**Background**

Builders of handling and machine-tending cells fit bought robot arms into their own lines. Our sales go to these builders. They need a six-axis industrial robot arm that reaches into machine tools, with the tool's hoses and cables led inside the forearm and wrist, where they cannot snag. Amplifiers and controls stand in the builder's cabinet.

**Goals**

- Payload 12 kg; reach 1,420 mm from the base axis to the wrist centre.
- Load moments at joints 4, 5 and 6: 22, 22 and 9.8 N m.
- Travel of at least 300, 220, 240, 340, 250 and 480° from joint 1 to joint 6.
- Speed of at least 200°/s at joints 1 to 3, 380°/s at joints 4 and 5, and 560°/s at joint 6.
- Repeatability ±0.1 mm.
- A tool bundle up to 36 mm across passes through forearm and wrist.
- With the wrist straight, the arm from the wrist centre to 400 mm behind it rolls freely in a 260 mm round opening.
- Signals, a camera line and a 6 mm air hose reach the elbow.
- The arm holds its pose when power fails, and knows its joint angles when power returns.

**Constraints**

- 3,000 arms a year; works cost at most €8,000 without the cabinet.
- Mass at most 160 kg.
- Floor mounting on a pedestal top 320 mm square, with four M16 bolts on a 250 mm square.
- Tool face: recess 50 H7, eight M4 threads on a 56 mm circle, one 3 mm dowel hole on the same circle.
- Supply 200 V three-phase, about 1 kW on average over a transfer cycle.
- Coolant splash and dust: IP54 for the body, IP67 for forearm and wrist.
- Lubricant, cables and any batteries can be checked or changed without taking joints apart.

# The design

**1. What 12 kg at 1,420 mm asks of each joint**

The links are 150 mm forward to the shoulder, 600 mm to the elbow, 200 mm up to the roll axis and 640 mm to the wrist centre. Stretched out, that is 150 + 600 + √(200² + 640²) = 1,420 mm. The flange lies 100 mm further on.

- Shoulder: the payload at the flange gives 12 × 9.81 × 1.37 = 161 N m. With the arm's own weight I estimate 460 N m, still to be tested.
- Elbow: 12 × 9.81 × 0.767 = 90 N m from the payload.
- Wrist: 22 N m is 12 kg held 187 mm from the axis, so 87 mm beyond the flange.
- Base: the payload at 1.52 m has 12 × 1.52² = 27.7 kg m². Reaching 4 rad/s in 0.25 s takes 444 N m for the payload alone.

**2. Keeping the middle of joint 1 free**

Fifteen leads and an air hose rise through the base. Laid in rings they are 2 × (15.6 + 4.5) = 40 mm across. A motor on the joint's axis would block them. The J1 motor therefore stands 105 mm aside and drives a hollow centre gear and a hollow cycloidal reducer. A fixed tube with a 44 mm bore keeps the cables out of the grease.

**3. Shoulder and elbow: a motor on each joint**

A parallelogram would keep the elbow motor low, but its links fall into line before 180°, and the brief asks for 240°. Each joint gets its own motor, coaxial with a cycloidal reducer that has its own main bearings. J1 and J2 share one motor type, and J4 to J6 share another. The cost aim decides this: three motor types instead of six.

| Joint | Ratio | Rated / peak, N m | Speed, °/s | Motor, rpm |
|---|---|---|---|---|
| J1 | 107 | 490 / 1,225 | 230 | 4,110 of 4,500 |
| J2 | 113 | 412 / 1,030 | 225 | 4,250 of 4,500 |
| J3 | 113 | 217 / 478 | 230 | 4,340 of 4,500 |
| J4 | 73 | 34 / 76 | 430 | 5,200 of 6,000 |
| J5 | 82 | 33 / 74 | 430 | 5,850 of 6,000 |
| J6 | 38 | 16 / 37 | 630 | 3,990 of 6,000 |

At J2's peak, each of the 16 M6 case screws carries 1,030 / (16 × 0.073) = 882 N. Clamped at 9 kN with friction 0.15, a screw holds 1,350 N.

**4. A forearm that is hollow and still slim**

The J5 and J6 motors could sit behind the roll joint and drive through two nested tubes round the tool conduit. That needs two long tubes with bearings and seals, and gears to bring the drive out to the side. I put both motors inside the forearm instead; their leads cross J4 in a spring-like coil.

Side by side, two 60 mm flanges and two 8 mm walls would make the forearm 136 mm high. In tandem it stays near 116 mm. The motor axes are 36 mm apart, so J6's 9 mm shaft passes the J5 motor's flange with 1.5 mm to spare.

The J4 spindle runs in two 90 mm bore angular-contact bearings, back to back, with load centres 103 mm apart. With its centre 87 mm beyond the flange, the payload gives 12 × 9.81 × 0.682 = 80 N m there, or a couple of 0.78 kN at the two bearings. The forearm's own weight comes on top.

**5. A wrist carried on one side**

One beam carries the wrist, and the conduit runs beside it, behind a guard that comes off for inspection, but bare over the last 100 mm to J5's axis. A fork would add a second beam and bearing. A crossed roller bearing (60 × 76 × 8 mm) takes the tilting moment alone, so the second side is not needed if its life, still to be worked out, allows.

J4, J5 and J6 each use a spur pair and a lapped hypoid set. Three more hollow precision reducers would strain the cost aim. J6 adds a bevel pair to turn the corner. The bore through the flange is 42 mm.

Shims in 0.02 mm steps set the meshes. This matters most at J5: 0.01 mm of play at the ring's mean radius of 31.5 mm is 0.03 mm at the flange.

**6. Metal where it moves, and where it doesn't**

- Base and turret: ductile iron, sand cast. They are stiff, and their mass lies near the J1 axis.
- Lower arm, elbow housing, J4 gear case, forearm, wrist beam and wrist housing: A356-T6, gravity die cast. At 3,000 a year the dies pay, and sand cores can form the closed hollows of arm, elbow and forearm. Drafted walls lean by about 2°, and the main seats start with 2 mm of stock.
- Forearm cover: an open shell that draws straight, so A380 pressure die casting with a 3.5 mm wall.
- Flat covers and motor mounts: milled 6061-T6 plate, with no tooling.
- Gears made in house: 16MnCr5, hobbed, case-hardened, with ground bores or journals.
- J4 spindle with its cap and collar, J5 hub and tool flange: turned C45, with hardened tracks where lip seals run.
- Brackets and guards: laser-cut sheet, bent where needed.

**7. Cables that bend with the arm**

Two sleeved loops take the motion of J2 and J3. Ties at the base, turret, both ends of the lower arm and the elbow take the pull. Wrist leads part at a sealed socket on the J4 case. The lead coil allows an estimated 215° each way, against 190° of travel. A user lead, a camera lead and an air hose end at the elbow.

**8. Power failure and overtravel**

Every motor has a spring-applied brake and an absolute encoder. Four cells behind a lid in the base keep the turn counts. J1, J2 and J3 have rubber-faced stops. J4 to J6 have none and rely on the controller's limits; past about 215° J4 would tear its leads, so it still needs one.

**Bought parts**

Servo motors, three cycloidal reducers, hypoid and bevel sets, bearings, seals, coupling, connectors, buffers and fasteners.

**Making**

1. Cast, heat treat the A356 pieces, then machine.
2. Cut both reducer seats of the lower arm in one set-up, so that the axes stay parallel.
3. Mask the seats and paint.
4. Grind each steel seal track together with the seat or bore that centres it.

**Assembly and service**

1. Fit cable tube, J1 reducer and centre gear to the base, then turret and J1 motor.
2. Screw the J2 and J3 reducers to the lower arm, hang it on the turret and fit the J2 motor.
3. Build the J4 unit on a bench, join it to the elbow, mount the elbow and fit the J3 motor.
4. Shim the wrist on a bench, join it to the forearm, pass the J5 and J6 leads, still without plugs, through the J4 spindle into the forearm, and only then push the forearm home and fix it with eight M6 screws from behind. Fit the plugs in the motor bay.
5. Draw in the harness, close the covers, leak test, fill, and store the zeros.

Sight glasses show the oil in the J4 case and wrist. Covers open the cable run, and drilled marks give each joint's zero.

**Check against the brief**

- Payload: J2's peak of 1,030 N m leaves about 570 N m to move the stretched arm; cycle times are to be tested. Moving it about the stretched, level pose is missed as a continuous duty: about 460 N m with the load at the flange, against the 412 that J2's reducer is rated for in running. Standing still there doesn't wear the reducer and is within its 1,030 N m, but for the moving J2 needs one rated for at least 510 N m, a tenth over that estimate, unless the mean load of the cycle's moves proves to be under 412. It would be heavier, dearer and wider, so the turret's seat and the arm's hub would have to grow with it. At the elbow, J3's 217 N m less the payload's 90 leaves 127 for the forearm's own weight, still to be summed.
- Reach: met, 1,420 mm.
- Wrist moments: drive torque met at J4 and J6, 34 and 16 N m for 22 and 9.8. J5's isn't shown: J6's gearing reacts on it, so both loads can ask 22 + 9.8 / 1.08 = 31 of its 33 N m, at an assumed efficiency of 0.65. That must be measured, or J5's ratio raised. The J5 pinion's thread sees the most, 74 / 0.0257 = 2.9 kN at peak, as it pushes 25.7 mm from J5's axis; how its turns share that is to be tested.
- Travel: met at the joints, 340, 250, 270, 380, 280 and 540°; whether cables and conduit follow to both ends is to be tested.
- Speed: met, also when J5 and J6 add. Tilting J5 also turns J6's gearing, so for 560°/s with J5 at 380°/s, J6's ring gear needs 560 × 1.08 + 380 = 985°/s. Its spur pair of 23 and 27 teeth lets it reach 1,022; with J5's pair of 19 and 31 it would stop at 735 and leave J6 329°/s. The lower ratio keeps the 16 N m, but the motor feels the tool's inertia nearly twice as much.
- Repeatability: to be tested. J5's hypoid set is drawn with 0.12 mm of play, 0.12 × 100 / 25.7 = 0.47 mm at the flange; the shims must take most of it out.
- Tool bundle: met for the bore, 42 mm. A 40 mm conduit leaves 2 mm of wall round a 36 mm bundle; how it bends at J5, and whether it then rubs on the guard's front edge, is to be tested. Kept to both axes, it would bend at 125° on a radius of 19 / tan 62.5° = 10 mm, so room for a wider bow has to be drawn. The guard, of 1.5 mm sheet on four M3 screws, covers it from the forearm to 100 mm behind J5's axis and stays within 66 mm of the roll axis, so well inside the 260 mm opening. Nearer J5's axis the tilting wrist sweeps through that room, up to 97 mm at 140°, so the conduit stays bare there. Its wall is smooth, tough polyurethane, but there it can still snag. This stays open until a tilting cover is designed or the buyer, not yet asked, allows it. With J5 at 125°, half the travel asked for, a tool up to 125 mm across clears the guard; at 140° even one as wide as the flange's face can touch it.
- Opening: met, 2 × √(107² + 37.5²) = 227 mm.
- Elbow services: met, with sockets for signals and camera and a fitting for 6 mm hose.
- Holding and angle memory: to be tested.
- Mass: not shown; 130 kg is a design value, against 160. The pieces are to be summed and the arm weighed.
- Pedestal and tool face: sizes met; the foot is 283 mm square. The 50 mm recess has no H7 in the model yet.
- Supply: 200 V met; average power to be tested.
- Sealing: to be tested. The forearm cover has no screws across its rear edge, so it needs some there, or a sum of its stiffness. The sealed J5 and J6 motors lose heat only through the walls; how warm they get must be worked out before release.
- Service access: met for lubricant and cells; changing the main harness is to be tested. The J5 and J6 leads are 5 mm thick and pass the 7 mm gap between spindle and pipe, but 10 mm plugs don't: with plugs already on, the forearm would have to come off, which also frees the J4 bearings' preload. So the contacts are crimped on first and pressed into the plugs in the motor bay, once the leads are through. One tie of these leads is reached through the rear cover, the other through the forearm cover. Drawing new leads through is to be tested.
- Cost: not costed. Shared motors, hypoid sets and plate parts serve it.

One more point is open: in the wrist beam, one cover screw hole comes within about a millimetre of the J5 pinion's oil way, so it must not be drilled deeper; moving the screw would cure it.

The model that follows still has the J2 reducer rated for 412 N m; the larger one, with the turret's seat and the arm's hub, must be settled before release.

design.py (build123d, millimetres) builds the pieces and their assembly, and ends with product, the parts list, where each made piece names the folder of its shop programs. Its other words: bodies: what moves as one, the first standing still; joins: how the copies of a body hold; joints: a tree, each at 0 in the pose drawn; couples: gears, screws, belts and cables; cables: drawn only; order: each copy with the way it comes from, and how far; show: about six seconds of the product at work; stands: false if it is held, hung or bolted down; mounted: what a wall, door or bench holds; yearly: how many are made in a year; spec: the ratings, loads, sizes and flows of such a product; drives: what moves each axis; tools: tool points with their payload; tolerances: datums, sizes and fits that matter, by piece. Part 1 of 5:

FILE: design.py
"""Six-axis hollow-wrist robot arm: 12 kg payload, 1420 mm reach."""

import math
from functools import cache
from typing import NamedTuple

from build123d import *


# ---------------------------------------------------------------- axes
SHOULDER_HEIGHT = 450
SHOULDER_REACH = 150
ARM_LENGTH = 600
ELBOW_RISE = 200
FOREARM_LENGTH = 640
FLANGE_REACH = 100
J2_POSE = -20
J3_POSE = -20

# Each link has its origin on its own axis; the arm points along -Y. Base and turret stand on the floor's origin.
FLOOR = Location()
ARM = Pos(0, -SHOULDER_REACH, SHOULDER_HEIGHT) * Rot(J2_POSE, 0, 0)
ELBOW = ARM * Pos(0, 0, ARM_LENGTH) * Rot(-J3_POSE, 0, 0)
ROLL = ELBOW * Pos(0, 0, ELBOW_RISE)
WRIST = ROLL * Pos(0, -FOREARM_LENGTH, 0)

# ---------------------------------------------------------------- shop standards
DRAFT = math.tan(math.radians(2))
SAND_STOCK = 3
DIE_STOCK = 2
LEAD_IN = 0.5
SLIP = 0.04  # off the diameter of a pilot
DOWEL_SLIP = 0.05  # on the hole of the piece that is set onto its dowels
GRIP = 0.07  # on the diameter of a pressed part
SEAT_FIT, SMALL_SEAT_FIT = 0.03, 0.02  # on a bearing's journal, or off its seat
CORD, GLAND = 2, (1.6, 2.8)  # O-ring, and depth and width of its groove
THIN_CORD, THIN_GLAND = 1, 0.8  # O-ring and depth of its groove in the wrist
CHANNEL_WIDTH = 3  # of a milled groove for an O-ring
GASKET, GASKET_GAP = 0.5, 0.4  # as cut, and as fitted
SHIM = 0.5  # each is chosen at assembly, in steps of 0.02
SEAL_WASHER = 1
POINT, JIG_POINT = 140, 118  # drill point on the mill and in a jig, degrees
PITCH = {2.5: 0.45, 3: 0.5, 4: 0.7, 5: 0.8, 6: 1, 8: 1.25, 10: 1.5, 12: 1.75}
CLEAR = {2.5: 2.9, 3: 3.4, 4: 4.5, 5: 5.5, 6: 6.6, 8: 9, 10: 11, 12: 13.5, 16: 18}
HEAD = {2.5: 4.5, 3: 5.5, 4: 7, 5: 8.5, 6: 10, 8: 13, 10: 16, 12: 18}
SINK = {3: 6, 4: 7.5, 5: 9.5, 6: 11, 8: 14, 10: 17, 12: 19}
KEY = {2.5: 2, 3: 2.5, 4: 3, 5: 4, 6: 5, 8: 6, 10: 8, 12: 10}


class Side(NamedTuple):
    """A flat face of a piece. Places on it are (y, z), (x, z) or (x, y); out is 1 if the plane's normal leaves the metal."""

    plane: Plane
    out: int = 1

    def at(self, u=0, v=0, up=0):
        return Plane(self.plane.from_local_coords((u, v, self.out * up)), self.plane.x_dir, self.plane.z_dir * self.out)

    def up(self, height):
        return Side(self.plane.offset(self.out * height), self.out)


def side(way, at=0):
    """The face that looks along "+X", "-Y" and so on, at that coordinate."""
    sign = 1 if way[0] == "+" else -1
    return {"X": Side(Plane.YZ.offset(at), sign), "Y": Side(Plane.XZ.offset(-at), -sign), "Z": Side(Plane.XY.offset(at), sign)}[way[1]]


def polar(radius, angle, centre=(0, 0)):
    return centre[0] + radius * math.cos(math.radians(angle)), centre[1] + radius * math.sin(math.radians(angle))


def circle_of(count, radius, start=0, centre=(0, 0)):
    return [polar(radius, start + 360 * k / count, centre) for k in range(count)]


def rectangle(u0, u1, v0, v1, radius=0):
    return [(u0, v0, radius), (u1, v0, radius), (u1, v1, radius), (u0, v1, radius)]


def about(centre, width, height, radius):
    return rectangle(centre[0] - width / 2, centre[0] + width / 2, centre[1] - height / 2, centre[1] + height / 2, radius)


def both_v(half):
    """Corners on one side of the u axis, and their mirror images."""
    return [*half, *((c[0], -c[1], *c[2:]) for c in reversed(half))]


def both_u(half):
    """Corners on one side of the v axis, and their mirror images."""
    return [*half, *((-c[0], *c[1:]) for c in reversed(half))]


def outline(corners, inset=0):
    """A face with corners (u, v) or (u, v, radius), its edges moved inward by inset."""
    points = [Vector(c[0], c[1]) for c in corners]
    turn = math.copysign(1, sum(p.cross(q).Z for p, q in zip(points, points[1:] + points[:1])))
    arcs = []
    for k, corner in enumerate(corners):
        into, onto = (points[k] - points[k - 1]).normalized(), (points[(k + 1) % len(points)] - points[k]).normalized()
        inward = (Vector(-into.Y, into.X) + Vector(-onto.Y, onto.X)) * turn
        tip = points[k] + inward * (inset / (1 + into.dot(onto)))
        radius = max(corner[2] - inset * math.copysign(1, into.cross(onto).Z * turn), 1) if corner[2:] and corner[2] else 0
        half = math.acos(max(-1, min(1, into.dot(onto)))) / 2
        run = radius * math.tan(half)
        arcs.append((tip - into * run, tip + (onto - into).normalized() * radius * (1 / math.cos(half) - 1), tip + onto * run) if radius else (tip,))
    edges = []
    for arc, after in zip(arcs, arcs[1:] + arcs[:1]):
        if len(arc) == 3:
            edges.append(Edge.make_three_point_arc(*arc))
        if (after[0] - arc[-1]).length > 1e-6:
            edges.append(Edge.make_line(arc[-1], after[0]))
    return Face(Wire(edges))


def prism(face, corners, height):
    """The outline, raised square off a face."""
    return Solid.extrude(face.plane * outline(corners), face.at().z_dir * height)


def lofted(face, sections, edge=0, ruled=True):
    """A solid through sections (height, corners) or (height, corners, inset) over a face; edge rounds the ends that are off the face."""
    solid = Solid.make_loft([(face.up(s[0]).plane * outline(*s[1:])).outer_wire() for s in sections], ruled)
    normal, origin = face.at().z_dir, face.plane.origin
    ends = [h for h in (sections[0][0], sections[-1][0]) if h]
    rims = [e for e in solid.edges() if any(all(abs((e @ t - origin).dot(normal) - h) < 1e-4 for t in (0, 0.5, 1)) for h in ends)] if edge else []
    return solid.fillet(edge, rims) if rims else solid


def drafted(parting, corners, under, over, edge=0):
    """The outline at the parting, drawn in by the draft toward both ends."""
    return lofted(parting, [(h, corners, abs(h) * DRAFT) for h in sorted({-under, 0, over})], edge)


def eased(rows, count):
    """Rows at even steps of their first number, on curves through the given ones that never overshoot."""
    rates = [[(v - u) / (b[0] - a[0]) for u, v in zip(a, b)] for a, b in zip(rows, rows[1:])]
    slopes = [rates[0], *([2 * p * q / (p + q) if p * q > 0 else 0 for p, q in zip(a, b)] for a, b in zip(rates, rates[1:])), rates[-1]]
    out = []
    for i in range(count):
        at = rows[0][0] + (rows[-1][0] - rows[0][0]) * i / (count - 1)
        k = max(j for j in range(len(rows) - 1) if rows[j][0] <= at + 1e-9)
        step = rows[k + 1][0] - rows[k][0]
        t = (at - rows[k][0]) / step
        out.append([
            (1 + 2 * t) * (1 - t) ** 2 * a + t * (1 - t) ** 2 * step * p + t * t * (3 - 2 * t) * b + t * t * (t - 1) * step * q
            for a, b, p, q in zip(rows[k], rows[k + 1], slopes[k], slopes[k + 1])
        ])
    return out


def spun(profile, place=Plane.XY):
    """The solid of a profile of corners (radius, height) or (radius, height, round) about the Z of a plane."""
    return Solid.revolve(place * (Plane.XZ * outline(profile)), 360, Axis(place.origin, place.z_dir))


def steps(*rings, lead=LEAD_IN):
    """One wall of a turned profile from (diameter, from, to), bottom to top. A ring's fourth entry names its chamfered ends: "<", ">" or "<>"; a bore's begins with "o"."""
    wall = []
    for diameter, low, high, *ends in rings:
        ends = "".join(ends)
        radius, off = diameter / 2, lead if "o" in ends else -lead
        wall += [(radius + off, low), (radius, low + lead)] if "<" in ends else [(radius, low)]
        wall += [(radius, high - lead), (radius + off, high)] if ">" in ends else [(radius, high)]
    return wall


def between(bore, outside):
    """The closed profile of a turned piece from its two walls."""
    return [*outside, *reversed(bore)]


def boss(face, at, diameter, height, edge=2):
    """A round, drafted boss standing on a face."""
    return spun([(0, 0), (diameter / 2 + height * DRAFT, 0), (diameter / 2, height, edge), (0, height)], face.at(*at))


# ---------------------------------------------------------------- machined features
class Facing(NamedTuple):
    """A face milled flat; the cutter may run past the outline."""

    face: Side
    corners: list
    stock: float


class Pocket(NamedTuple):
    """A floor with walls; the cutter stays within the outline."""

    face: Side
    corners: list
    stock: float


class Wall(NamedTuple):
    """An upright face, milled with the rim of a side cutter."""

    face: Side
    corners: list
    stock: float


class Bore(NamedTuple):
    """Round and flat-bottomed. fit: a seat, with a lead-in. opening: the hole that is there before. stock: metal over the face."""

    face: Side
    at: list
    diameter: float
    depth: float
    fit: bool = False
    opening: float = 0
    stock: float = 0


class Drill(NamedTuple):
    """A drilled hole; it ends in the drill's point unless it goes through."""

    face: Side
    at: list
    diameter: float
    depth: float
    through: bool = True
    ream: bool = False
    angle: float = POINT


class Tap(NamedTuple):
    """A tapped hole; a blind one is drilled two pitches past the thread, a wide one with a flat drill."""

    face: Side
    at: list
    size: float
    depth: float
    through: bool = False
    fine: float = 0

    @property
    def pitch(self):
        return self.fine or PITCH[self.size]

    @property
    def core(self):
        return round(self.size - self.pitch + 1e-6, 1)

    @property
    def point(self):
        return tip(self.core) if self.core <= 25 else 0


class Groove(NamedTuple):
    """A wider part of a bore, from the face down by its width; a side cutter reaches it through the opening."""

    face: Side
    at: list
    diameter: float
    width: float
    opening: float


class Channel(NamedTuple):
    """The groove of an O-ring in a flat face, along an outline."""

    face: Side
    corners: list


def grease_way(face, spot, diameter, length, stock=0):
    """The thread of a taper plug M10 x 1, and the drilled way behind it."""
    return Tap(face.up(stock), [spot], 10, 9 + stock, fine=1), Drill(face.up(stock), [spot], diameter, length + stock, False)


def zero_mark(face, spot, depth=2, angle=JIG_POINT):
    """A drilled dot. Those of two links are in line when their joint is at zero, which tells the motor's turn after a change of cells or motor."""
    return Drill(face, [spot], 3, depth, False, angle=angle)


def tip(diameter, angle=POINT):
    return diameter / 2 / math.tan(math.radians(angle / 2))


def removed(feature):
    """The solids that a feature takes away."""
    if isinstance(feature, (Facing, Pocket, Wall)):
        return [prism(*feature)]
    if isinstance(feature, Channel):
        strip = Face(outline(feature.corners, -CHANNEL_WIDTH / 2).outer_wire(), [outline(feature.corners, CHANNEL_WIDTH / 2).outer_wire()])
        return [Solid.extrude(feature.face.plane * strip, feature.face.at().z_dir * -GLAND[0])]
    if isinstance(feature, Groove):
        profile = rectangle(0, feature.diameter / 2, -feature.width, 0)
    elif isinstance(feature, Bore):
        r, mouth = feature.diameter / 2, LEAD_IN * (feature.fit and not feature.stock)
        profile = [(0, -feature.depth), (r, -feature.depth), *([(r, -mouth), (r + mouth, 0), (0, 0)] if mouth else [(r, feature.stock), (0, feature.stock)])]
    elif isinstance(feature, Drill):
        r = feature.diameter / 2
        profile = [(0, -feature.depth - tip(2 * r, feature.angle) * (not feature.through)), (r, -feature.depth), (r, 0), (0, 0)]
    else:
        r, core, drilled = feature.size / 2, feature.core / 2, feature.depth + 2 * feature.pitch
        floor = [(0, -feature.depth)] if feature.through else [(0, -drilled - feature.point), (core, -drilled), (core, -feature.depth)]
        profile = [*floor, (r, -feature.depth), (r, 0), (0, 0)]
    return [spun(profile, feature.face.at(*spot)) for spot in feature.at]


def machine(*features):
    """Cuts the features, in order, from the piece that is being built."""
    for feature in features:
        add(removed(feature), mode=Mode.SUBTRACT, clean=False)


def sunk(face, at, size, depth, thickness, stock=0):
    """Counterbore and clearance hole for cap screws, through a thickness under the face."""
    return Bore(face, at, SINK[size], depth, stock=stock), Drill(face.up(-depth), at, CLEAR[size], thickness - depth)


def seats(face, at, up=0):
    """Places on a face, Z out of the metal."""
    return [face.at(*spot, up).location for spot in at]


# ---------------------------------------------------------------- sheet metal
class Panel(NamedTuple):
    """A flat of a sheet piece, with holes (u, v, diameter), windows (corners) and flanges."""

    corners: list
    holes: list = []
    windows: list = []
    flanges: list = []


class Flange(NamedTuple):
    """A panel bent up from the edge start to end, with the parent on its right; its own u runs along that edge."""

    start: tuple
    end: tuple
    angle: float
    panel: Panel


def leg(width, length, radius=3):
    return [(0, 0), (width, 0), (width, length, radius), (0, length, radius)]


def folded(panel, thickness, place):
    """The solids of a panel and its flanges; all bends have an inside radius of one thickness."""
    flat = outline(panel.corners)
    for opening in [*(Pos(u, v) * Face(Wire.make_circle(d / 2)) for u, v, d in panel.holes), *map(outline, panel.windows)]:
        flat -= opening
    solids = [place * Solid.extrude(flat.face(), (0, 0, thickness))]
    for start, end, angle, child in panel.flanges:
        edge = place * Pos(*start) * Rot(0, 0, math.degrees(math.atan2(end[1] - start[1], end[0] - start[0])))
        pivot = 2 * thickness if angle > 0 else -thickness
        section = Plane.XZ * outline(rectangle(0, math.dist(start, end), 0, thickness))
        solids.append(edge * Solid.revolve(section, abs(angle), Axis((0, 0, pivot), (angle, 0, 0))))
        solids += folded(child, thickness, edge * Pos(0, 0, pivot) * Rot(angle, 0, 0) * Pos(0, 0, -pivot))
    return solids


# ---------------------------------------------------------------- gears
class Gear(NamedTuple):
    module: float
    teeth: int

    @property
    def radius(self):
        return self.module * self.teeth / 2

    @property
    def outside(self):
        return self.module * (self.teeth + 2)

    @property
    def root(self):
        return self.module * (self.teeth - 2.5)


BACKLASH = 0.06


def toothed(gear):
    """The face of an involute spur gear of 20 degrees, with a tooth on +X."""
    pressure = math.radians(20)
    base, root, top = gear.radius * math.cos(pressure), gear.root / 2, gear.outside / 2
    involute = lambda a: math.tan(a) - a
    half = lambda r: math.degrees((math.pi * gear.module / 2 - BACKLASH) / 2 / gear.radius + involute(pressure) - involute(math.acos(min(base / r, 1))))
    foot, pitch, edges = max(base, root), 360 / gear.teeth, []
    flank = [foot, foot + 0.4 * (top - foot), top]
    for k in range(gear.teeth):
        rising, falling = ([polar(r, k * pitch + way * half(r)) for r in flank] for way in (-1, 1))
        before, after = polar(root, k * pitch - half(foot)), polar(root, k * pitch + half(foot))
        edges += [Edge.make_line(before, rising[0])] if foot > root else []
        edges += [Edge.make_three_point_arc(*rising), Edge.make_three_point_arc(rising[2], polar(top, k * pitch), falling[2]), Edge.make_three_point_arc(*falling[::-1])]
        edges += [Edge.make_line(falling[0], after)] if foot > root else []
        edges.append(Edge.make_three_point_arc(after, polar(root, (k + 0.5) * pitch), polar(root, (k + 1) * pitch - half(foot))))
    return Face(Wire(edges))


def tooth_gaps(gear, low, high):
    """What the hob takes from a blank."""
    ring = Face(Wire.make_circle(gear.outside / 2 + 1), [toothed(gear).outer_wire()])
    return Solid.extrude(Pos(0, 0, low) * ring, (0, 0, high - low))


# ================================================================ bought drives
class Motor(NamedTuple):
    """An AC servo motor with brake and absolute encoder. Z is the shaft's way; the flange bears on Z = 0; the plugs lie toward -Y."""

    flange: float
    body: float  # across the flats
    corner: float  # across the cut corners
    plate: float
    pilot: float
    pilot_length: float
    circle: float
    screw: int
    shaft: float
    shaft_length: float
    frame_length: float
    length: float
    cap: float
    key: float

    @property
    def small(self):
        return self.flange < 90

    def holes(self, centre=(0, 0)):
        return circle_of(4, self.circle / 2, 45, centre)


MAIN_MOTOR = Motor(130, 130, 130, 12, 110, 4, 145, 8, 19, 55, 156, 196, 88, 6)
ELBOW_MOTOR = Motor(90, 90, 89, 9, 80, 3, 100, 6, 14, 40, 124, 154, 62, 5)
WRIST_MOTOR = Motor(60, 56, 62, 7, 50, 3, 70, 4, 9, 25, 80, 104, 42, 3)


class Reducer(NamedTuple):
    """A two-stage cycloidal reducer. Z runs from the carrier's seat toward the crank gears."""

    flange: float
    flange_from: float
    flange_to: float
    body: float
    pilot: float
    carrier: float
    bore: float
    pin_circle: float  # radius
    pin: float
    throw: float
    eccentric: float
    journal: float
    post_circle: float  # radius
    post_spread: float
    post: float
    screw: int
    sun: Gear
    planet: Gear

    @property
    def crank_circle(self):
        return self.sun.radius + self.planet.radius

    def posts(self):
        return [polar(self.post_circle, 60 + 120 * k + way * self.post_spread) for k in range(3) for way in (-1, 1)]


PINS = 40
CASE_FROM, CASE_TO, CARRIER_LENGTH = 5, 54, 56
DISC_FROM, DISC = (22, 32), 9
CRANK_GEAR = (58, 66)
J1_REDUCER = Reducer(224, 5, 54, 224, 190, 160, 56, 88, 7, 1.5, 34, 20, 62, 11, 22, 12, Gear(1.5, 51), Gear(1.5, 27))
J2_REDUCER = Reducer(160, 28, 40, 134, 134, 104, 33, 59, 5, 1.1, 26, 15, 38, 15, 18, 12, Gear(1, 18), Gear(1, 51))
J3_REDUCER = Reducer(145, 35, 45, 122, 122, 92, 25, 53, 4, 0.9, 21, 12, 31, 15, 13, 8, Gear(0.8, 18), Gear(0.8, 51))
J1_PINION, CENTRE_WHEEL = Gear(1.5, 24), Gear(1.5, 116)
WRIST_PINION, J4_WHEEL, J5_WHEEL = Gear(0.8, 19), Gear(0.8, 46), Gear(0.8, 31)
J6_PINION, J6_WHEEL = Gear(0.8, 23), Gear(0.8, 27)  # a lower ratio, since J5's tilt adds to the speed of J6's gearing
CASE_SCREWS = 16
J2_CASE_CIRCLE, J3_CASE_CIRCLE = 73, 66.5  # radii
J3_CARRIER_DOWEL = polar(33, 96)


class Hypoid(NamedTuple):
    """A pinion like a worm, across the face of a ring gear. Places along it count from where it passes the ring's axis."""

    teeth: int
    starts: int
    hand: int  # 1 for a right-hand thread
    offset: float  # of the pinion from the ring's axis
    inner: float  # radii of the ring's teeth
    outer: float
    head: float  # across the thread
    depth: float  # by which the thread stands in the ring's teeth
    thread: tuple  # from, to
    neck: float
    seat: float  # of the front bearing

    @property
    def lift(self):
        """From the tips of the ring's teeth to the pinion's axis."""
        return self.head / 2 - self.depth

    @property
    def middle(self):
        return sum(self.thread) / 2

    @property
    def pitch(self):
        """Along the pinion; the thread's slant adds to what the offset gives."""
        return 2 * math.pi * self.offset / (self.teeth - 2 * self.middle * self.starts / (self.head - self.depth))

    @property
    def lead(self):
        return self.hand * self.starts * self.pitch


J4_HYPOID = Hypoid(90, 3, 1, 26, 55, 66, 16.2, 1.4, (48, 64), 13, 71)
J5_HYPOID = Hypoid(50, 1, -1, 24, 28, 35, 16.8, 1.6, (19.5, 31), 15, 50)
J6_HYPOID = Hypoid(60, 2, 1, 16.5, 19.5, 25.3, 13.2, 1.1, (11.5, 23), 14, 50)

# ================================================================ base
FOOT, FOOT_THICK, ANCHOR_SQUARE = 283, 18, 250
BASE_TOP, BASE_REAR, BASE_WALL, BASE_DECK = 214, 125, 8, 188
J1_SEAT, J1_LUG_TOP, J1_LUG = 210, 229, rectangle(-8.5, 8.5, -132, -113.5, 2)
TOWER_FOOT, TOWER_TOP = 139, 122  # radii
ANCHORS = [(u * ANCHOR_SQUARE / 2, v * ANCHOR_SQUARE / 2) for u in (-1, 1) for v in (-1, 1)]
FOOT_DOWELS = [(125, -90), (-125, 90)]  # they put a robot back in its place
PANEL_WINDOW = rectangle(-84, 84, 58, 184, 8)
PANEL_SCREWS = [(-88, 201), (0, 201), (88, 201), (-92, 49), (0, 49), (92, 49)]
EARTH_SCREW = [(-93, 72)]
TUBE_SEAT, TUBE_PILOT, TUBE_SCREWS = 201, 56, circle_of(4, 36, 45)
BRACKET_SEAT, BRACKET_SCREWS = 10, [(-14, 122), (14, 122)]
EARTH_STUD = (-38, 122)
DECK_HOLES = circle_of(12, 95, 15)  # they hold the casting on the mill, and drain the gap under the reducer
J1_INLET_FACE, J1_INLET_AT = 122, (0, 203)
J1_POSTS = J1_REDUCER.posts()


def tower(radius, rear_width, rear, corner):
    """Round in front, and squared off behind for the panel."""
    slant = math.degrees(math.acos(radius / math.hypot(rear_width, rear))) - math.degrees(math.atan2(rear, rear_width))
    reach = radius / math.cos(math.radians((90 - slant) / 2))
    return both_u([(*polar(reach, -90 + (90 - slant) / 2), radius - 1), (rear_width, rear, corner)])


def base_outside():
    """The casting's outside, with its machining stock."""
    half, waist = FOOT / 2, FOOT / 2 - 5
    quarter = [(52, -waist, 10), (62, -half, 10), (half, -half, 17), (half, -62, 10), (waist, -52, 10)]
    floor = side("+Z", -SAND_STOCK)
    with BuildPart() as part:
        add(drafted(floor, both_u(both_v(quarter)), 0, FOOT_THICK + SAND_STOCK, 3))
        add(lofted(side("+Z"), [(0, tower(TOWER_FOOT - 4, 110, BASE_REAR + 7, 14)), (BASE_TOP, tower(TOWER_TOP, 102, BASE_REAR + 2, 14))], 4))
        add(boss(side("+Z", BASE_TOP - 10), (0, 0), J1_REDUCER.flange - 4, 10 + SAND_STOCK))
        add(lofted(side("+Z"), [(FOOT_THICK / 2, J1_LUG, -4), (J1_LUG_TOP, J1_LUG)], 1))  # the rib ends in the lug of the J1 stop
    return part.part


def base_room():
    """The hollow, open to the floor, the panel and the J1 bore."""
    inner = lambda radius, width: tower(radius - BASE_WALL, width - BASE_WALL, BASE_REAR - 13, 12)
    with BuildPart() as part:
        add(lofted(side("+Z", -SAND_STOCK), [(0, inner(TOWER_FOOT - 4, 108)), (BASE_DECK + SAND_STOCK, inner(TOWER_TOP + 1, 101))], 8))
        add(prism(side("+Y", BASE_REAR - 30), PANEL_WINDOW, 40))
        add(spun(rectangle(0, TUBE_PILOT / 2 - SAND_STOCK, BASE_DECK - 5, BASE_TOP + SAND_STOCK + 1)))
        pad = drafted(side("-Z", BASE_DECK + 1), about((J1_REDUCER.post_circle - 1, 0), 26, 50, 12), 0, 9, 3)  # it keeps the reducer's screw holes blind
        add([Rot(0, 0, 60 + 120 * k) * pad for k in range(3)], mode=Mode.SUBTRACT)
    return part.part


ANCHOR_HOLES = Drill(side("-Z"), ANCHORS, CLEAR[16], FOOT_THICK)
ANCHOR_SEATS = Bore(side("+Z", FOOT_THICK), ANCHORS, 25, 1.5, stock=1)
BASE_UNDER = [
    Facing(side("-Z"), rectangle(-FOOT / 2 - 1, FOOT / 2 + 1, -FOOT / 2 - 1, FOOT / 2 + 1), SAND_STOCK + 1),
    Pocket(side("-Z", BRACKET_SEAT), rectangle(-48, 34, 96, 131, 8), BRACKET_SEAT + 1),
    Tap(side("-Z", BRACKET_SEAT), [*BRACKET_SCREWS, EARTH_STUD], 5, 12),
    Drill(side("-Z"), FOOT_DOWELS, 8, 12, False, True),
]
BASE_ABOVE = [
    Bore(side("+Z", BASE_TOP + SAND_STOCK), [(0, 0)], J1_REDUCER.flange, SAND_STOCK, opening=48, stock=1),
    Bore(side("+Z", BASE_TOP), [(0, 0)], J1_REDUCER.carrier, BASE_TOP - J1_SEAT, True, 48),
    Bore(side("+Z", J1_SEAT), [(0, 0)], 86, J1_SEAT - TUBE_SEAT, opening=48),
    Bore(side("+Z", TUBE_SEAT), [(0, 0)], TUBE_PILOT, TUBE_SEAT - BASE_DECK + 1, True, 48),
    Tap(side("+Z", J1_SEAT), J1_POSTS, J1_REDUCER.screw, 20),
    Tap(side("+Z", TUBE_SEAT), TUBE_SCREWS, 4, 8),
]
PANEL_SEAT = Wall(side("+Y", BASE_REAR), rectangle(-122, 122, 34, BASE_TOP + 6), 9)
PANEL_HOLES = Tap(side("+Y", BASE_REAR), PANEL_SCREWS + EARTH_SCREW, 5, 9)
DECK_DRAINS = Drill(side("+Z", BASE_TOP + SAND_STOCK), DECK_HOLES, CLEAR[6], BASE_TOP + SAND_STOCK - BASE_DECK)
J1_INLET = grease_way(side("+X", J1_INLET_FACE), J1_INLET_AT, 8, 80, 1.5)
BASE_MARK = zero_mark(side("-Y", -133), (0, BASE_TOP - 8))


def make_base():
    with BuildPart() as part:
        add(base_outside())
        add(base_room(), mode=Mode.SUBTRACT)
        machine(*BASE_UNDER, *BASE_ABOVE, ANCHOR_SEATS, PANEL_SEAT, ANCHOR_HOLES, PANEL_HOLES, DECK_DRAINS, *J1_INLET, BASE_MARK)
    return part.part


# ================================================================ turret
TURRET_FOOT = J1_SEAT + CASE_TO
TURRET_RADIUS, TURRET_RIM, TURRET_DECK = 130, 298, 346
GEAR_ROOM, GEAR_CEILING, WELL_FLOOR = 182, 307, 280
J1_MOTOR_AT = (J1_PINION.radius + CENTRE_WHEEL.radius, 0)
J2_AT = (-SHOULDER_REACH, SHOULDER_HEIGHT)
J2_WALL, J2_SEAT, J2_MOTOR_FACE, J2_SCREW_FLOOR = -33, -30, 1, -16
WALL_TOP, WALL_FRONT, WALL_REAR = 540, -240, -62
TURRET_CIRCLE = 104  # radius
TURRET_SCREWS = [polar(TURRET_CIRCLE, a) for a in (54, 90, 126, 162, 198, 216, 306)]
WELL_SCREWS = [polar(TURRET_CIRCLE, a) for a in (-15, 15)]
TURRET_SCREW_SEAT, WELL_SCREW_SEAT = 303, 278
EYEBOLT_AT = (-16, -184)
J2_BUFFER_AT, J2_BUFFER_FACE = (-95, 325), -76
PAD_HOLES, PAD_FACE = [(u, 125) for u in (-44, 0, 44)], TURRET_RIM + 2
# The stop pin meets the base's lug half a degree past the range. In a crash it bends before the lug or its seat gives; the pad's middle thread jacks it out.
J1_STOP_AT, J1_STOP_PIN, J1_STOP_DEPTH, J1_STOP_REACH, J1_STOP_SLEEVE = PAD_HOLES[1], 18, 28, 48, (24, 20)
WALL_CHIN = (WALL_FRONT, 370), (-150, TURRET_FOOT - SAND_STOCK - 1)
J1_OUTLET_AT, J2_INLET_AT = (-44, 58), (-9, SHOULDER_HEIGHT)
WALL_POCKET = [(-118, 280, 8), (-118, 364, 8), (-213, 364, 8), (-143, 280, 8)]
HOOD_SCREWS = [(-48, -28), (-48, 32)]
J2_POSTS = [(J2_AT[0] + u, J2_AT[1] - v) for u, v in J2_REDUCER.posts()]


def turret_outside():
    """The casting's outside, with its machining stock; it parts at X = 0."""
    parting, under, top = side("+X"), TURRET_FOOT - SAND_STOCK, TURRET_DECK + SAND_STOCK + 5
    wall = [
        (WALL_REAR, under - 1, 5), (WALL_REAR, 505, 14), (-100, WALL_TOP, 14), (-208, WALL_TOP, 14), (WALL_FRONT, 508, 14),
        *((*corner, 10) for corner in WALL_CHIN),
    ]
    flare = lambda way, thick, start, wide: [(way * thick, 560), (way * (thick + 2), start, 60), (way * wide, 384), (way * 80, 380), (way * 80, 560)]
    deck = lambda half, low, foot, sink: both_u([(half, top - sink, 6), (half, 322, 10), (foot, low, 6)])
    with BuildPart() as part:
        add(drafted(parting, wall, 54, 52, 4))
        add([prism(side("+Y", -250), flare(*row), 200) for row in ((-1, 21, 424, 55), (1, 25, 455, 53))], mode=Mode.SUBTRACT)
        add(lofted(side("+X", 26), [(0, rectangle(-84, -40, 300, 470, 6)), (40, rectangle(-86, -40, 298, 470, 6))]), mode=Mode.SUBTRACT)
        add(spun([(0, 0), (84, 0, 4), (86, 40), (0, 40)], side("-X", -24).at(*J2_AT)), mode=Mode.SUBTRACT)
        add(spun([(0, under - 6), (TURRET_RADIUS, under + 1, 2), (TURRET_RADIUS, TURRET_RIM, 4), (114, 310, 20), (0, 340)]))
        add(drafted(parting, rectangle(96, 138, under - 1, TURRET_RIM + 5, 4), 60, 60, 3))  # pad for the transport bracket
        add(drafted(parting, rectangle(16, 58, under - 1, TURRET_RIM - 1, 7), TURRET_RADIUS + 1, TURRET_RADIUS + 1, 1.5))  # side pads
        add(lofted(
            parting,
            [(-56, deck(71, 268, 66, 2)), (0, deck(73, 266, 68, 0)), (118, deck(69.5, 270, 57, 3.5)), (160, deck(68, 273, 26, 5)), (172, deck(56, 300, 20, 6))],
            2,
        ))
        add(boss(side("-X"), J2_AT, 136, SAND_STOCK - J2_WALL, 3))
        add(drafted(parting, rectangle(EYEBOLT_AT[1] - 21, EYEBOLT_AT[1] + 21, 465, WALL_TOP + 4.5, 5), 34, 6, 2))
        add(boss(side("-X"), J2_BUFFER_AT, 34, SAND_STOCK - J2_BUFFER_FACE))
        add(drafted(parting, rectangle(J2_BUFFER_AT[0] - 12, J2_BUFFER_AT[0] + 16, 275, J2_BUFFER_AT[1], 5), 72, 0, 2))
        add(lofted(side("+X", J2_MOTOR_FACE + SAND_STOCK), [(0, rectangle(-217, -83, 383, 517, 9)), (60, rectangle(-220, -80, 380, 520, 11))]), mode=Mode.SUBTRACT)
        add(lofted(side("+X", J2_MOTOR_FACE), [(0, WALL_POCKET), (60, WALL_POCKET, -3)]), mode=Mode.SUBTRACT)
    return part.part


def turret_hollows():
    """The recess behind the J2 motor and the floor of the pocket under it, both past the parting."""
    return [
        spun([(0, 0), (49, 0, 3), (52, 16), (0, 16)], side("+X", J2_SCREW_FLOOR + SAND_STOCK + 2).at(*J2_AT)),
        lofted(side("+X", J2_MOTOR_FACE), [(-34, WALL_POCKET, 1.5), (0, WALL_POCKET)], 4),
    ]


def turret_room():
    """The grease room of the centre gear, with the motor's well."""
    radius = GEAR_ROOM / 2
    with BuildPart() as part:
        add(spun([
            (0, TURRET_FOOT - 12), (radius, TURRET_FOOT - 12), (radius, GEAR_CEILING, 2), (44, GEAR_CEILING), (42, GEAR_CEILING - SAND_STOCK - 1),
            (24, GEAR_CEILING - SAND_STOCK - 1), (24, TURRET_DECK + 12), (0, TURRET_DECK + 12),
        ]))
        add(spun([(0, WELL_FLOOR), (48, WELL_FLOOR, 5), (50, TURRET_DECK + 12), (0, TURRET_DECK + 12)], side("+Z").at(*J1_MOTOR_AT)))
        add(lofted(side("+X"), [(x, [(-74, 300, 3), (-74, 375, 6), (-104, 375, 6), (-104, 322, 6), (-86, 300, 3)]) for x in (-40, 12)], 2.5))
    return part.part


CENTRE_BEARING = (60, 78, 10)  # 6812
CENTRE_FLOAT = 1  # over the upper bearing, so that the turret's screws never load the balls
TUBE_SEAL = (50, 65, 8)
TURRET_UNDER = [
    Facing(side("-Z", TURRET_FOOT), rectangle(-135, 135, -165, 142), 12),
    Bore(side("-Z", TURRET_FOOT), [(0, 0)], J1_REDUCER.pilot, 5, True, GEAR_ROOM - 2),
    Bore(side("-Z", GEAR_CEILING - SAND_STOCK - 1), [(0, 0)], 90, SAND_STOCK + 1, opening=46, stock=1),
    Bore(side("-Z", GEAR_CEILING), [(0, 0)], CENTRE_BEARING[1], CENTRE_BEARING[2] + CENTRE_FLOAT, True, 46),
    Bore(side("-Z", GEAR_CEILING + CENTRE_BEARING[2] + CENTRE_FLOAT), [(0, 0)], 72, 2, opening=46),
    Drill(side("-Z", TURRET_FOOT), TURRET_SCREWS, CLEAR[8], TURRET_SCREW_SEAT + 15 - TURRET_FOOT),
    Drill(side("-Z", TURRET_FOOT), WELL_SCREWS, CLEAR[8], WELL_SCREW_SEAT - TURRET_FOOT),
    Bore(side("-Z", TURRET_FOOT), [J1_STOP_AT], J1_STOP_PIN, J1_STOP_DEPTH, True),
]
TURRET_ABOVE = [
    Pocket(side("+Z", TURRET_DECK), rectangle(-70, 186, -44, 86, 11), 12),
    Pocket(side("+Z", TURRET_DECK), [(36, -20, 11), (36, -47, 11), (60, -76, 11), (186, -76, 11), (186, -20, 11)], 12),
    Bore(side("+Z", TURRET_DECK), [J1_MOTOR_AT], MAIN_MOTOR.pilot, 5, True, 98),
    Bore(side("+Z", TURRET_DECK), [(0, 0)], TUBE_SEAL[1], TUBE_SEAL[2] + 4, True, 46),
    Bore(side("+Z", TURRET_DECK - TUBE_SEAL[2] - 4), [(0, 0)], 54, 16, opening=46),
    Bore(side("+Z", WELL_FLOOR + 1), WELL_SCREWS, SINK[8], WELL_FLOOR + 1 - WELL_SCREW_SEAT),
    Tap(side("+Z", TURRET_DECK), MAIN_MOTOR.holes(J1_MOTOR_AT), MAIN_MOTOR.screw, 16),
    Tap(side("+Z", TURRET_DECK), HOOD_SCREWS, 6, 12),
    *grease_way(side("+Z", TURRET_DECK), J1_OUTLET_AT, 6, TURRET_DECK - GEAR_CEILING + 1),
    Bore(side("+Z", PAD_FACE + 3), PAD_HOLES, 12, 3, stock=4),
    Tap(side("+Z", PAD_FACE), PAD_HOLES[::2], 8, 14),
    Tap(side("+Z", PAD_FACE), [J1_STOP_AT], 8, PAD_FACE - TURRET_FOOT - J1_STOP_DEPTH, True),
    Bore(side("+Z", WALL_TOP + 5), [EYEBOLT_AT], 28, 3),
    Tap(side("+Z", WALL_TOP + 2), [EYEBOLT_AT], 10, 20),
]
TURRET_SEATS = [Bore(side("+Z", TURRET_SCREW_SEAT + 15), spots, SINK[8], 15) for spots in (TURRET_SCREWS[1::2], TURRET_SCREWS[::2])]
TURRET_RIGHT = [
    Bore(side("-X", J2_WALL - SAND_STOCK), [J2_AT], 142, SAND_STOCK, stock=1),
    Bore(side("-X", J2_WALL), [J2_AT], J2_REDUCER.carrier, J2_SEAT - J2_WALL, True),
    Bore(side("-X", J2_SEAT), [J2_AT], 36, J2_SCREW_FLOOR - J2_SEAT + 6),
    Bore(side("-X", J2_BUFFER_FACE - SAND_STOCK), [J2_BUFFER_AT], 38, SAND_STOCK, stock=1),
    Tap(side("-X", J2_BUFFER_FACE), [J2_BUFFER_AT], 10, 18),
]
TURRET_LEFT = [
    Pocket(side("+X", J2_MOTOR_FACE), rectangle(-216.5, -83.5, 383.5, 516.5, 10), SAND_STOCK + 1),
    Bore(side("+X", J2_MOTOR_FACE), [J2_AT], MAIN_MOTOR.pilot, J2_MOTOR_FACE - J2_SCREW_FLOOR, True, 36),
    Drill(side("+X", J2_SCREW_FLOOR), J2_POSTS, CLEAR[J2_REDUCER.screw], J2_SCREW_FLOOR - J2_SEAT),
    Tap(side("+X", J2_MOTOR_FACE), MAIN_MOTOR.holes(J2_AT), MAIN_MOTOR.screw, 15),
]
J2_INLET = grease_way(side("+Y", WALL_REAR), J2_INLET_AT, 6, 35, 0.5)
CHIN = Side(Plane((0, *WALL_CHIN[1]), (1, 0, 0), (0, WALL_CHIN[1][1] - WALL_CHIN[0][1], WALL_CHIN[0][0] - WALL_CHIN[1][0])))
TURRET_MARKS = [zero_mark(CHIN.up(0.3), (0, 14)), zero_mark(side("-Y", WALL_FRONT), (-14, SHOULDER_HEIGHT))]


def make_turret():
    with BuildPart() as part:
        add(turret_outside())
        add([turret_room(), *turret_hollows()], mode=Mode.SUBTRACT)
        machine(*TURRET_UNDER, *TURRET_ABOVE, *TURRET_SEATS, *TURRET_RIGHT, *TURRET_LEFT, *J2_INLET, *TURRET_MARKS)
    return part.part


# ================================================================ lower arm
J3_WALL, J3_SEAT, J3_MOTOR_FACE, J3_SCREW_FLOOR = -60, -57, -28, -41
ARM_J2_FACE, ARM_J3_FACE = J2_SEAT - J2_REDUCER.flange_to, J3_SEAT - J3_REDUCER.flange_to
J2_HUB, J3_HUB = -115, -158  # outer faces
ARM_WALL = 7
J3_AT = (0, ARM_LENGTH)
# z, half width, inner face, crease, outer edge, floor of the channel
ARM_ROWS = [
    (-6, 72, -75, -82, -110, -116),
    (50, 73, -74, -84, -133, -117),
    (100, 70, -76, -97, -150, -126),
    (160, 62, -91, -116, -169, -143),
    (225, 55, -110, -135, -184, -157),
    (290, 54, -113, -138, -185, -158),
    (440, 53, -113, -139, -185, -158),
    (490, 55, -112, -137, -185, -158),
    (535, 63, -107, -122, -183, -159),
    (570, 68, -106, -114, -170, -159),
    (606, 68, -107, -113, -154, -159),
]
ARM_HOLES, ARM_HOLE, ARM_WAIST = [(0, 232), (0, 356)], 32, -113
GREASE_OUTLETS = [(J2_HUB + 2, (0, 0)), (J3_HUB + 2, J3_AT)]  # each in a flat recess of the die
COVER_FACE = -187
COVER_SCREWS = [(u, v) for u in (-35, 35) for v in (224, 516)]
STOP_LUG = [(46, 70, -86), (80, 123, -93), (98, 110, -99), (150, 61, -115)]  # z, reach, parting; it meets the buffer 3 degrees past the range
# z, reach, parting, width inward of it. Its face meets the same buffer squarely, 3 degrees past the forward end; it stands at the buffer's radius
FRONT_LUG = [(92, 62, -97, 12), (118, 82, -105, 21), (124, 80, -107, 20), (152, 57, -116, 10)]
J3_LUGS, J3_LUG_RADII, J3_LUG_TOP = [(-45, -28), (22, 5)], (84, 106), -84  # degrees from the beam; the elbow's buffer meets one 2.5 degrees past each end of the range


def arm_section(width, inner, crease, outer):
    flank = min(18, 0.9 * (inner - crease))
    return both_v([(inner, width - flank, 4), (crease, width, 7), (outer, width - 0.11 * (crease - outer) - 1, 2.5)])


def j3_lug(angles):
    """It stands on the arm's inner side, and is widest in the slanting plane of the crease."""
    corners = [(*polar(radius, angle - 90, J3_AT), 4) for radius, angle in zip((*J3_LUG_RADII, *J3_LUG_RADII[::-1]), (angles[0], *angles, angles[1]))]
    section = lambda x, slope, inset: (Plane.YZ * outline(corners, inset)).outer_wire().transform_geometry(Matrix([[1, 0, slope, x - 526 * slope], [0, 1, 0, 0], [0, 0, 1, 0]]))
    return Solid.make_loft([section(-132, 0.35, -1.3), section(-128, 0.35, -1.5), section(J3_LUG_TOP, 0, 0)], True)


def arm_outside():
    """The casting's outside, with its machining stock; it parts along the crease."""
    rows = eased(ARM_ROWS, 35)
    with BuildPart() as part:
        add(lofted(side("+Z"), [(z, arm_section(*row[:4])) for z, *row in rows], ruled=False))
        channel = lambda width, floor: both_v([(floor, width - 19, 5), (floor - 60, width - 13)])
        add(lofted(side("+Z"), [(z + 0.02 * (z - 300), channel(row[0], row[4])) for z, *row in rows], ruled=False), mode=Mode.SUBTRACT)
        add(spun([(0, -DIE_STOCK), (81, -DIE_STOCK), (82, 15), (81, 29, 14), (64, ARM_J2_FACE - J2_HUB, 10), (0, ARM_J2_FACE - J2_HUB)], side("-X", ARM_J2_FACE).at()))
        add(spun(
            [(0, -DIE_STOCK), (76.5, -DIE_STOCK), (77.5, 13.5), (77, 20, 8), (56, ARM_J3_FACE - J3_HUB, 6), (0, ARM_J3_FACE - J3_HUB)],
            side("-X", ARM_J3_FACE).at(*J3_AT),
        ))
        add(lofted(side("+Z"), [(z, [(x + 10, 52), (x + 10, reach - 2, 2), (x, reach, 6), (x - 8, reach - 2, 2), (x - 8, 52)]) for z, reach, x in STOP_LUG]))
        add(lofted(side("+Z"), [(z, [(x + w, -45), (x + w, 2 - reach, 2), (x, -reach, 6), (x - 8, 2 - reach, 2), (x - 8, -45)]) for z, reach, x, w in FRONT_LUG]))
        add([j3_lug(angles) for angles in J3_LUGS])
        add([boss(side("-X", -152), spot, 17, -152 - COVER_FACE) for spot in COVER_SCREWS])
        add(arm_hubs(), mode=Mode.SUBTRACT)
        add([spun([(0, 0), (16, 0, 1.5), (19, 8), (0, 8)], side("-X", face).at(*spot)) for face, spot in GREASE_OUTLETS], mode=Mode.SUBTRACT)
    return part.part


def arm_hubs():
    """The grease rooms over the two reducers' crank gears."""
    return [
        spun([(0, -34), (62.5, -34, 2), (64, 4), (0, 4)], side("+X", ARM_J2_FACE).at()),
        spun([(0, -44), (46, -44, 5), (56, -22, 10), (58, 4), (0, 4)], side("+X", ARM_J3_FACE).at(*J3_AT)),
    ]


def arm_room():
    """The hollow of the beam, open through the two holes in its inner face."""
    rows = [row for row in eased(ARM_ROWS, 35) if 80 < row[0] < 525]
    room = lambda width, inner, crease, outer, floor: both_v([
        (inner - ARM_WALL, width - 21, 4), (crease - 2, width - ARM_WALL - 1, 5), (floor + ARM_WALL, width - ARM_WALL - 3, 4),
    ])
    with BuildPart() as part:
        add(lofted(side("+Z"), [(z, room(*row)) for z, *row in rows], ruled=False))
        add(lofted(side("+Z"), [(z, rectangle(-151, -127, -half, half, 6)) for z, half in ((505, 42), (536, 30))], 3))
        add([spun(rectangle(0, ARM_HOLE / 2, -128, -106), side("+X").at(*spot)) for spot in ARM_HOLES])
    return part.part


J2_CASE_HOLES = circle_of(CASE_SCREWS, J2_CASE_CIRCLE)
J3_CASE_HOLES = circle_of(CASE_SCREWS, J3_CASE_CIRCLE, 0, J3_AT)

ARM_GATE = (0, 294)
ARM_INSIDE = [
    Pocket(side("+X", ARM_WAIST - 0.5), rectangle(-15, 15, ARM_GATE[1] - 15, ARM_GATE[1] + 15, 8), 47),  # where the sprue stood
    Bore(side("+X", ARM_J2_FACE + DIE_STOCK), [(0, 0)], 168, DIE_STOCK, opening=126, stock=1),
    Bore(side("+X", ARM_J3_FACE + DIE_STOCK), [J3_AT], 158, DIE_STOCK, opening=112, stock=1),
    Bore(side("+X", ARM_J2_FACE), [(0, 0)], J2_REDUCER.pilot, CASE_TO - J2_REDUCER.flange_to + 1, True, 124),
    Bore(side("+X", ARM_J3_FACE), [J3_AT], J3_REDUCER.pilot, CASE_TO - J3_REDUCER.flange_to + 1, True, 110),
    Tap(side("+X", ARM_J2_FACE), J2_CASE_HOLES, 6, 15),
    Tap(side("+X", ARM_J3_FACE), J3_CASE_HOLES, 6, 12),
]
ARM_OUTSIDE = [
    Tap(side("-X", COVER_FACE), COVER_SCREWS, 6, 12),
    *(Tap(side("-X", face), [spot], 8, 12, True) for face, spot in GREASE_OUTLETS),
    zero_mark(side("-Y", -82), (ARM_J2_FACE - 7, 0)),
    zero_mark(side("+Y", 77.5), (ARM_J3_FACE - 7, ARM_LENGTH)),
]


def make_lower_arm():
    with BuildPart() as part:
        add(arm_outside())
        add(arm_room(), mode=Mode.SUBTRACT)
        machine(*ARM_INSIDE, *ARM_OUTSIDE)
    return part.part


# ================================================================ elbow housing
ELBOW_PARTING, ELBOW_BULKHEAD = -45, -52.5
ELBOW_TOP, ELBOW_BOTTOM, ELBOW_RIGHT, ELBOW_LEFT, ELBOW_REAR, ELBOW_FRONT = 72, 20, -74, 73, 56, -203
J4_MOTOR_AT = (0, -135)
J4_PINION_AT = (-J4_HYPOID.offset, J4_MOTOR_AT[1])
ELBOW_CEILING, J4_MOTOR_FACE = ELBOW_TOP - 10, ELBOW_TOP - 12
CASE_FRONT_SCREWS = [(u, ELBOW_FRONT + 9.5) for u in (-62, -30, 30, 62)]
CASE_FOOT_SCREWS, FOOT_SCREW_SEAT = [(u, v) for u in (-58, 58) for v in (-97, -135)], ELBOW_CEILING + 1  # from below, where a driver reaches them
CASE_DOWELS = [(-62, -160), (62, -119)]
MOTOR_COVER_SCREWS = [(u, v) for u in (-54, 66) for v in (-108, -156)]
HARNESS_ENTRY, ENTRY = (-128, 42), 30
DUCT_OUTLET, OUTLET, OUTLET_FACE = (-56, 81), 28, 68  # it passes the J3 encoder's plug of 13 x 26 before the slit grommet goes in
J3_INLET_AT = (-35, 0)
EE_SOCKET_AT, ELBOW_AIR_AT = (-140, 42), (-100, 42)
J3_BUFFER_AT, J3_BUFFER_FACE = (-62, 78), -76
CLAMP_SCREWS = [(-94, 36), (-94, 54)]
J3_POSTS, J3_DOWEL = ([(u, -v) for u, v in spots] for spots in (J3_REDUCER.posts(), [J3_CARRIER_DOWEL]))


def elbow_outside():
    """The casting's outside, with its machining stock."""
    parting, top, bottom = side("+X", ELBOW_PARTING), ELBOW_TOP + DIE_STOCK + 4, ELBOW_BOTTOM - DIE_STOCK - 4
    right, left = ELBOW_PARTING - ELBOW_RIGHT + DIE_STOCK, ELBOW_LEFT - ELBOW_PARTING + DIE_STOCK
    box = [(ELBOW_BULKHEAD, bottom, 7), (ELBOW_BULKHEAD, top, 7), (ELBOW_FRONT, top, 7), (ELBOW_FRONT, 52, 8), (-176, bottom, 8)]
    with BuildPart() as part:
        add(drafted(
            parting,
            [(ELBOW_REAR + DIE_STOCK, -42, 10), (ELBOW_REAR + DIE_STOCK, 74, 6), (-70, 74, 6), (-70, -34, 10), (-40, -60, 14), (38, -60, 14)],
            ELBOW_PARTING - J3_WALL + DIE_STOCK,
            J3_MOTOR_FACE - ELBOW_PARTING + DIE_STOCK, 2,
        ))
        add(drafted(parting, rectangle(-60, ELBOW_REAR - 2, 57, 78, 6), 12, 92, 2))  # roof over the J3 motor
        add(drafted(parting, box, 0, left, 2))
        add(lofted(
            parting,
            [
                (-right, [(-76, bottom + 1, 7), (-76, top - 1, 7), (ELBOW_FRONT + 1, top - 1, 7), (ELBOW_FRONT + 1, 52, 8), (-175.5, bottom + 1, 8)]),
                (-12, [(-75, bottom + 0.4, 7), (-75, top - 0.4, 7), (ELBOW_FRONT + 0.4, top - 0.4, 7), (ELBOW_FRONT + 0.4, 52, 8), (-175.8, bottom + 0.4, 8)]),
                (0, box),
            ],
        ))
        add(drafted(parting, rectangle(-77, -34, 58, 105, 12), 14, left - 4, 5))  # cable duct
        add(boss(side("-X", ELBOW_PARTING), J3_BUFFER_AT, 28, ELBOW_PARTING - J3_BUFFER_FACE + DIE_STOCK))
        add(drafted(parting, rectangle(-82, -62, 62, 76, 3), right - 1, 0))
        add(drafted(parting, [(-84, -9, 6), (-84, 30, 6), (-176, 30, 6), (-168, -9, 6)], right - 1, 1))  # skirt
        add(spun([(0, 0), (35, 0, 2), (37, 14), (0, 14)], side("+X", J3_SCREW_FLOOR + DIE_STOCK).at()), mode=Mode.SUBTRACT)
    return part.part


def duct_way(x):
    """The section of the way up into the duct. Its walls follow the draft outside, and its neck passes the J3 encoder's plug."""
    drawn_in = (x - ELBOW_PARTING) * DRAFT
    rear, front = ELBOW_BULKHEAD - 4.5 - drawn_in, -84 + drawn_in / 2
    return [(-92, 30, 3), (rear, 30, 5), (rear, 63, 4), (rear + 9, 69), (front + 18, ELBOW_CEILING + 15), (front, ELBOW_CEILING, 4), (-92, ELBOW_CEILING, 3)]


def elbow_room():
    """The room of the J4 motor and the plugs, open below."""
    with BuildPart() as part:
        add(lofted(side("+X"), [(x, [(-84, 29, 4), (-84, ELBOW_CEILING, 4), (-188, ELBOW_CEILING, 4), (-188, 54, 4), (-174, 29, 4)]) for x in (-65, 64)], 3))
        add(prism(side("+Z", -14), rectangle(-42, 54, -168, -80, 8), ELBOW_CEILING + 13))
        add(drafted(side("-Z", ELBOW_CEILING + 1), about(J4_MOTOR_AT, 62, 62, 7), 0, ELBOW_CEILING + 1 - J4_MOTOR_FACE + DIE_STOCK), mode=Mode.SUBTRACT)  # the motor's pad
        add(lofted(side("+X"), [(x, rectangle(-70, -42, 66, 96, 7)) for x in (-40, 62)], 4))
        add(lofted(side("+X"), [(x, duct_way(x)) for x in (-20, 60)]))
    return part.part


ELBOW_ABOVE = [
    Pocket(side("+Z", ELBOW_TOP), rectangle(-92, 92, -214, -79, 10), 9),
    Bore(side("+Z", ELBOW_TOP), [J4_MOTOR_AT], 22, 11),
    Tap(side("+Z", ELBOW_TOP), CASE_FRONT_SCREWS, 6, 14.5),
    Drill(side("+Z", ELBOW_TOP), CASE_FOOT_SCREWS, CLEAR[6], ELBOW_TOP - FOOT_SCREW_SEAT),
    Drill(side("+Z", ELBOW_TOP), CASE_DOWELS, 6, 11, False, True),
    Bore(side("+Z", 80), [(u, v) for u in (-20, 25) for v in (-12, 36)], 14, 5.5),
    Tap(side("+Z", 74.5), [(u, v) for u in (-20, 25) for v in (-12, 36)], 8, 18, True),
]
ELBOW_UNDER = [
    Pocket(side("-Z", ELBOW_BOTTOM), rectangle(-64, 90, -200, -72, 8), 32),
    Pocket(side("-Z", J4_MOTOR_FACE), rectangle(-32, 32, J4_MOTOR_AT[1] - 32, J4_MOTOR_AT[1] + 32, 8), DIE_STOCK + 2),
    Bore(side("-Z", J4_MOTOR_FACE), [J4_MOTOR_AT], WRIST_MOTOR.pilot, WRIST_MOTOR.pilot_length + 0.5, True, 22),
    Tap(side("-Z", J4_MOTOR_FACE), WRIST_MOTOR.holes(J4_MOTOR_AT), WRIST_MOTOR.screw, 8.2),
    Tap(side("-Z", ELBOW_BOTTOM), MOTOR_COVER_SCREWS, 4, 11),
    Bore(side("-Z", ELBOW_BOTTOM), CASE_FOOT_SCREWS, SINK[6], FOOT_SCREW_SEAT - ELBOW_BOTTOM),
]
ELBOW_ON_RIGHT = [
    Bore(side("-X", J3_WALL - DIE_STOCK), [(0, 0)], 150, DIE_STOCK, stock=1),
    Bore(side("-X", J3_WALL), [(0, 0)], J3_REDUCER.carrier, J3_SEAT - J3_WALL, True),
    Bore(side("-X", J3_SEAT), [(0, 0)], 28, J3_SCREW_FLOOR - J3_SEAT + 4),
    Drill(side("-X", J3_SEAT), J3_DOWEL, 8, 11, False, True),
    Pocket(side("-X", ELBOW_RIGHT), rectangle(-150, -80, 22, 80, 8), DIE_STOCK + 1),
    Bore(side("-X", ELBOW_RIGHT), [HARNESS_ENTRY], ENTRY, 12),
    Tap(side("-X", ELBOW_RIGHT), CLAMP_SCREWS, 5, 11, True),
    Bore(side("-X", J3_BUFFER_FACE - DIE_STOCK), [J3_BUFFER_AT], 32, DIE_STOCK, stock=1),
    Tap(side("-X", J3_BUFFER_FACE), [J3_BUFFER_AT], 10, 18),
]
ELBOW_ON_LEFT = [
    Pocket(side("+X", J3_MOTOR_FACE), rectangle(-47, 70, -70, 52, 11), DIE_STOCK + 1),
    Bore(side("+X", J3_MOTOR_FACE), [(0, 0)], ELBOW_MOTOR.pilot, J3_MOTOR_FACE - J3_SCREW_FLOOR, True, 28),
    Drill(side("+X", J3_SCREW_FLOOR), J3_POSTS, CLEAR[J3_REDUCER.screw], J3_SCREW_FLOOR - J3_SEAT),
    Tap(side("+X", J3_MOTOR_FACE), ELBOW_MOTOR.holes(), ELBOW_MOTOR.screw, 13),
    Bore(side("+X", ELBOW_LEFT + DIE_STOCK), [EE_SOCKET_AT, ELBOW_AIR_AT], 30, DIE_STOCK, stock=1),
    Tap(side("+X", ELBOW_LEFT), [EE_SOCKET_AT], 16, 10, True, 1),
    Tap(side("+X", ELBOW_LEFT), [ELBOW_AIR_AT], 12, 10, True, 1),
    Pocket(side("+X", OUTLET_FACE), about(DUCT_OUTLET, OUTLET + 20, OUTLET + 20, 10), ELBOW_LEFT + DIE_STOCK + 1 - OUTLET_FACE),
    Bore(side("+X", OUTLET_FACE), [DUCT_OUTLET], OUTLET, 7.5),
]
ELBOW_BEHIND = [
    Pocket(side("+Y", ELBOW_REAR), rectangle(-72, -18, -52, 52, 8), DIE_STOCK + 1),
    Tap(side("+Y", ELBOW_REAR), [(-37, -26), (-37, 26)], 6, 8),
    Tap(side("+Y", ELBOW_REAR), [J3_INLET_AT], 8, 18, True),
    zero_mark(side("+Y", ELBOW_REAR), (J3_WALL + 7, 0), 1.5, POINT),
]


def make_elbow_housing():
    with BuildPart() as part:
        add(elbow_outside())
        add(elbow_room(), mode=Mode.SUBTRACT)
        machine(*ELBOW_ABOVE, *ELBOW_UNDER, *ELBOW_ON_RIGHT, *ELBOW_ON_LEFT, *ELBOW_BEHIND)
    return part.part


# ================================================================ J4 gear case
CASE_REAR, CASE_FRONT, CASE_FOOT = -86, -187, ELBOW_TOP - ELBOW_RISE
CASE_SIDE, CASE_TOP, CASE_FOOT_THICK = 85, 87, 12
OCTAGON = both_u([(42, -88, 8), (88, -34, 8), (88, 38, 8), (37, 90, 8)])
CABLE_ROOM, CARRIER_SEAT, OIL_ROOM, OIL_FLOOR = 158, -110, 138, -162
# The two bearings stand back to back: their outer rings on the shoulders between them, their inner rings drawn together by the spindle's screws.
J4_BEARING, J4_SEAL, J4_SHOULDER = (90, 115, 13), (100, 115, 7), 109  # 71818 of 25 degrees
J4_REAR_SEAT, J4_FRONT_SEAT = -123.5, -166
PINION_BEARING, RING_NUT, BEARING_SUNK = (10, 30, 9), 32, 9  # 7200 B, M32 x 1
PINION_RELIEF = (24, 1.5)  # across and deep, so that a shoulder bears on the outer ring alone
J4_GEAR_FLOOR, J4_PINION_SEAT = J4_MOTOR_FACE - ELBOW_RISE + 37, -J4_HYPOID.seat
CARRIER_SCREWS = circle_of(8, 73.5, 22.5)
REAR_COVER_SCREWS = [(33, 81), (-33, 81), (79, 35), (-79, 35), (79, -31), (-79, -31), (37, -80), (-31, -81), (-70, -80)]
CABLE_EXIT, FEED_THROUGH, CABLE_PLATE_SCREWS = (-100, -58), 20, [(-100, -38), (-100, -78)]
BOX_SCREWS = [(-101, 28), (-101, -30)]
CASE_GLASS_AT = (-138, 12)
J4_FILL_AT, J4_DRAIN_FACE, J4_DRAIN_AT = (0, -134), 50, (-157, -107)
SUMP_RING = rectangle(-51, 51, -175, -90, 16)
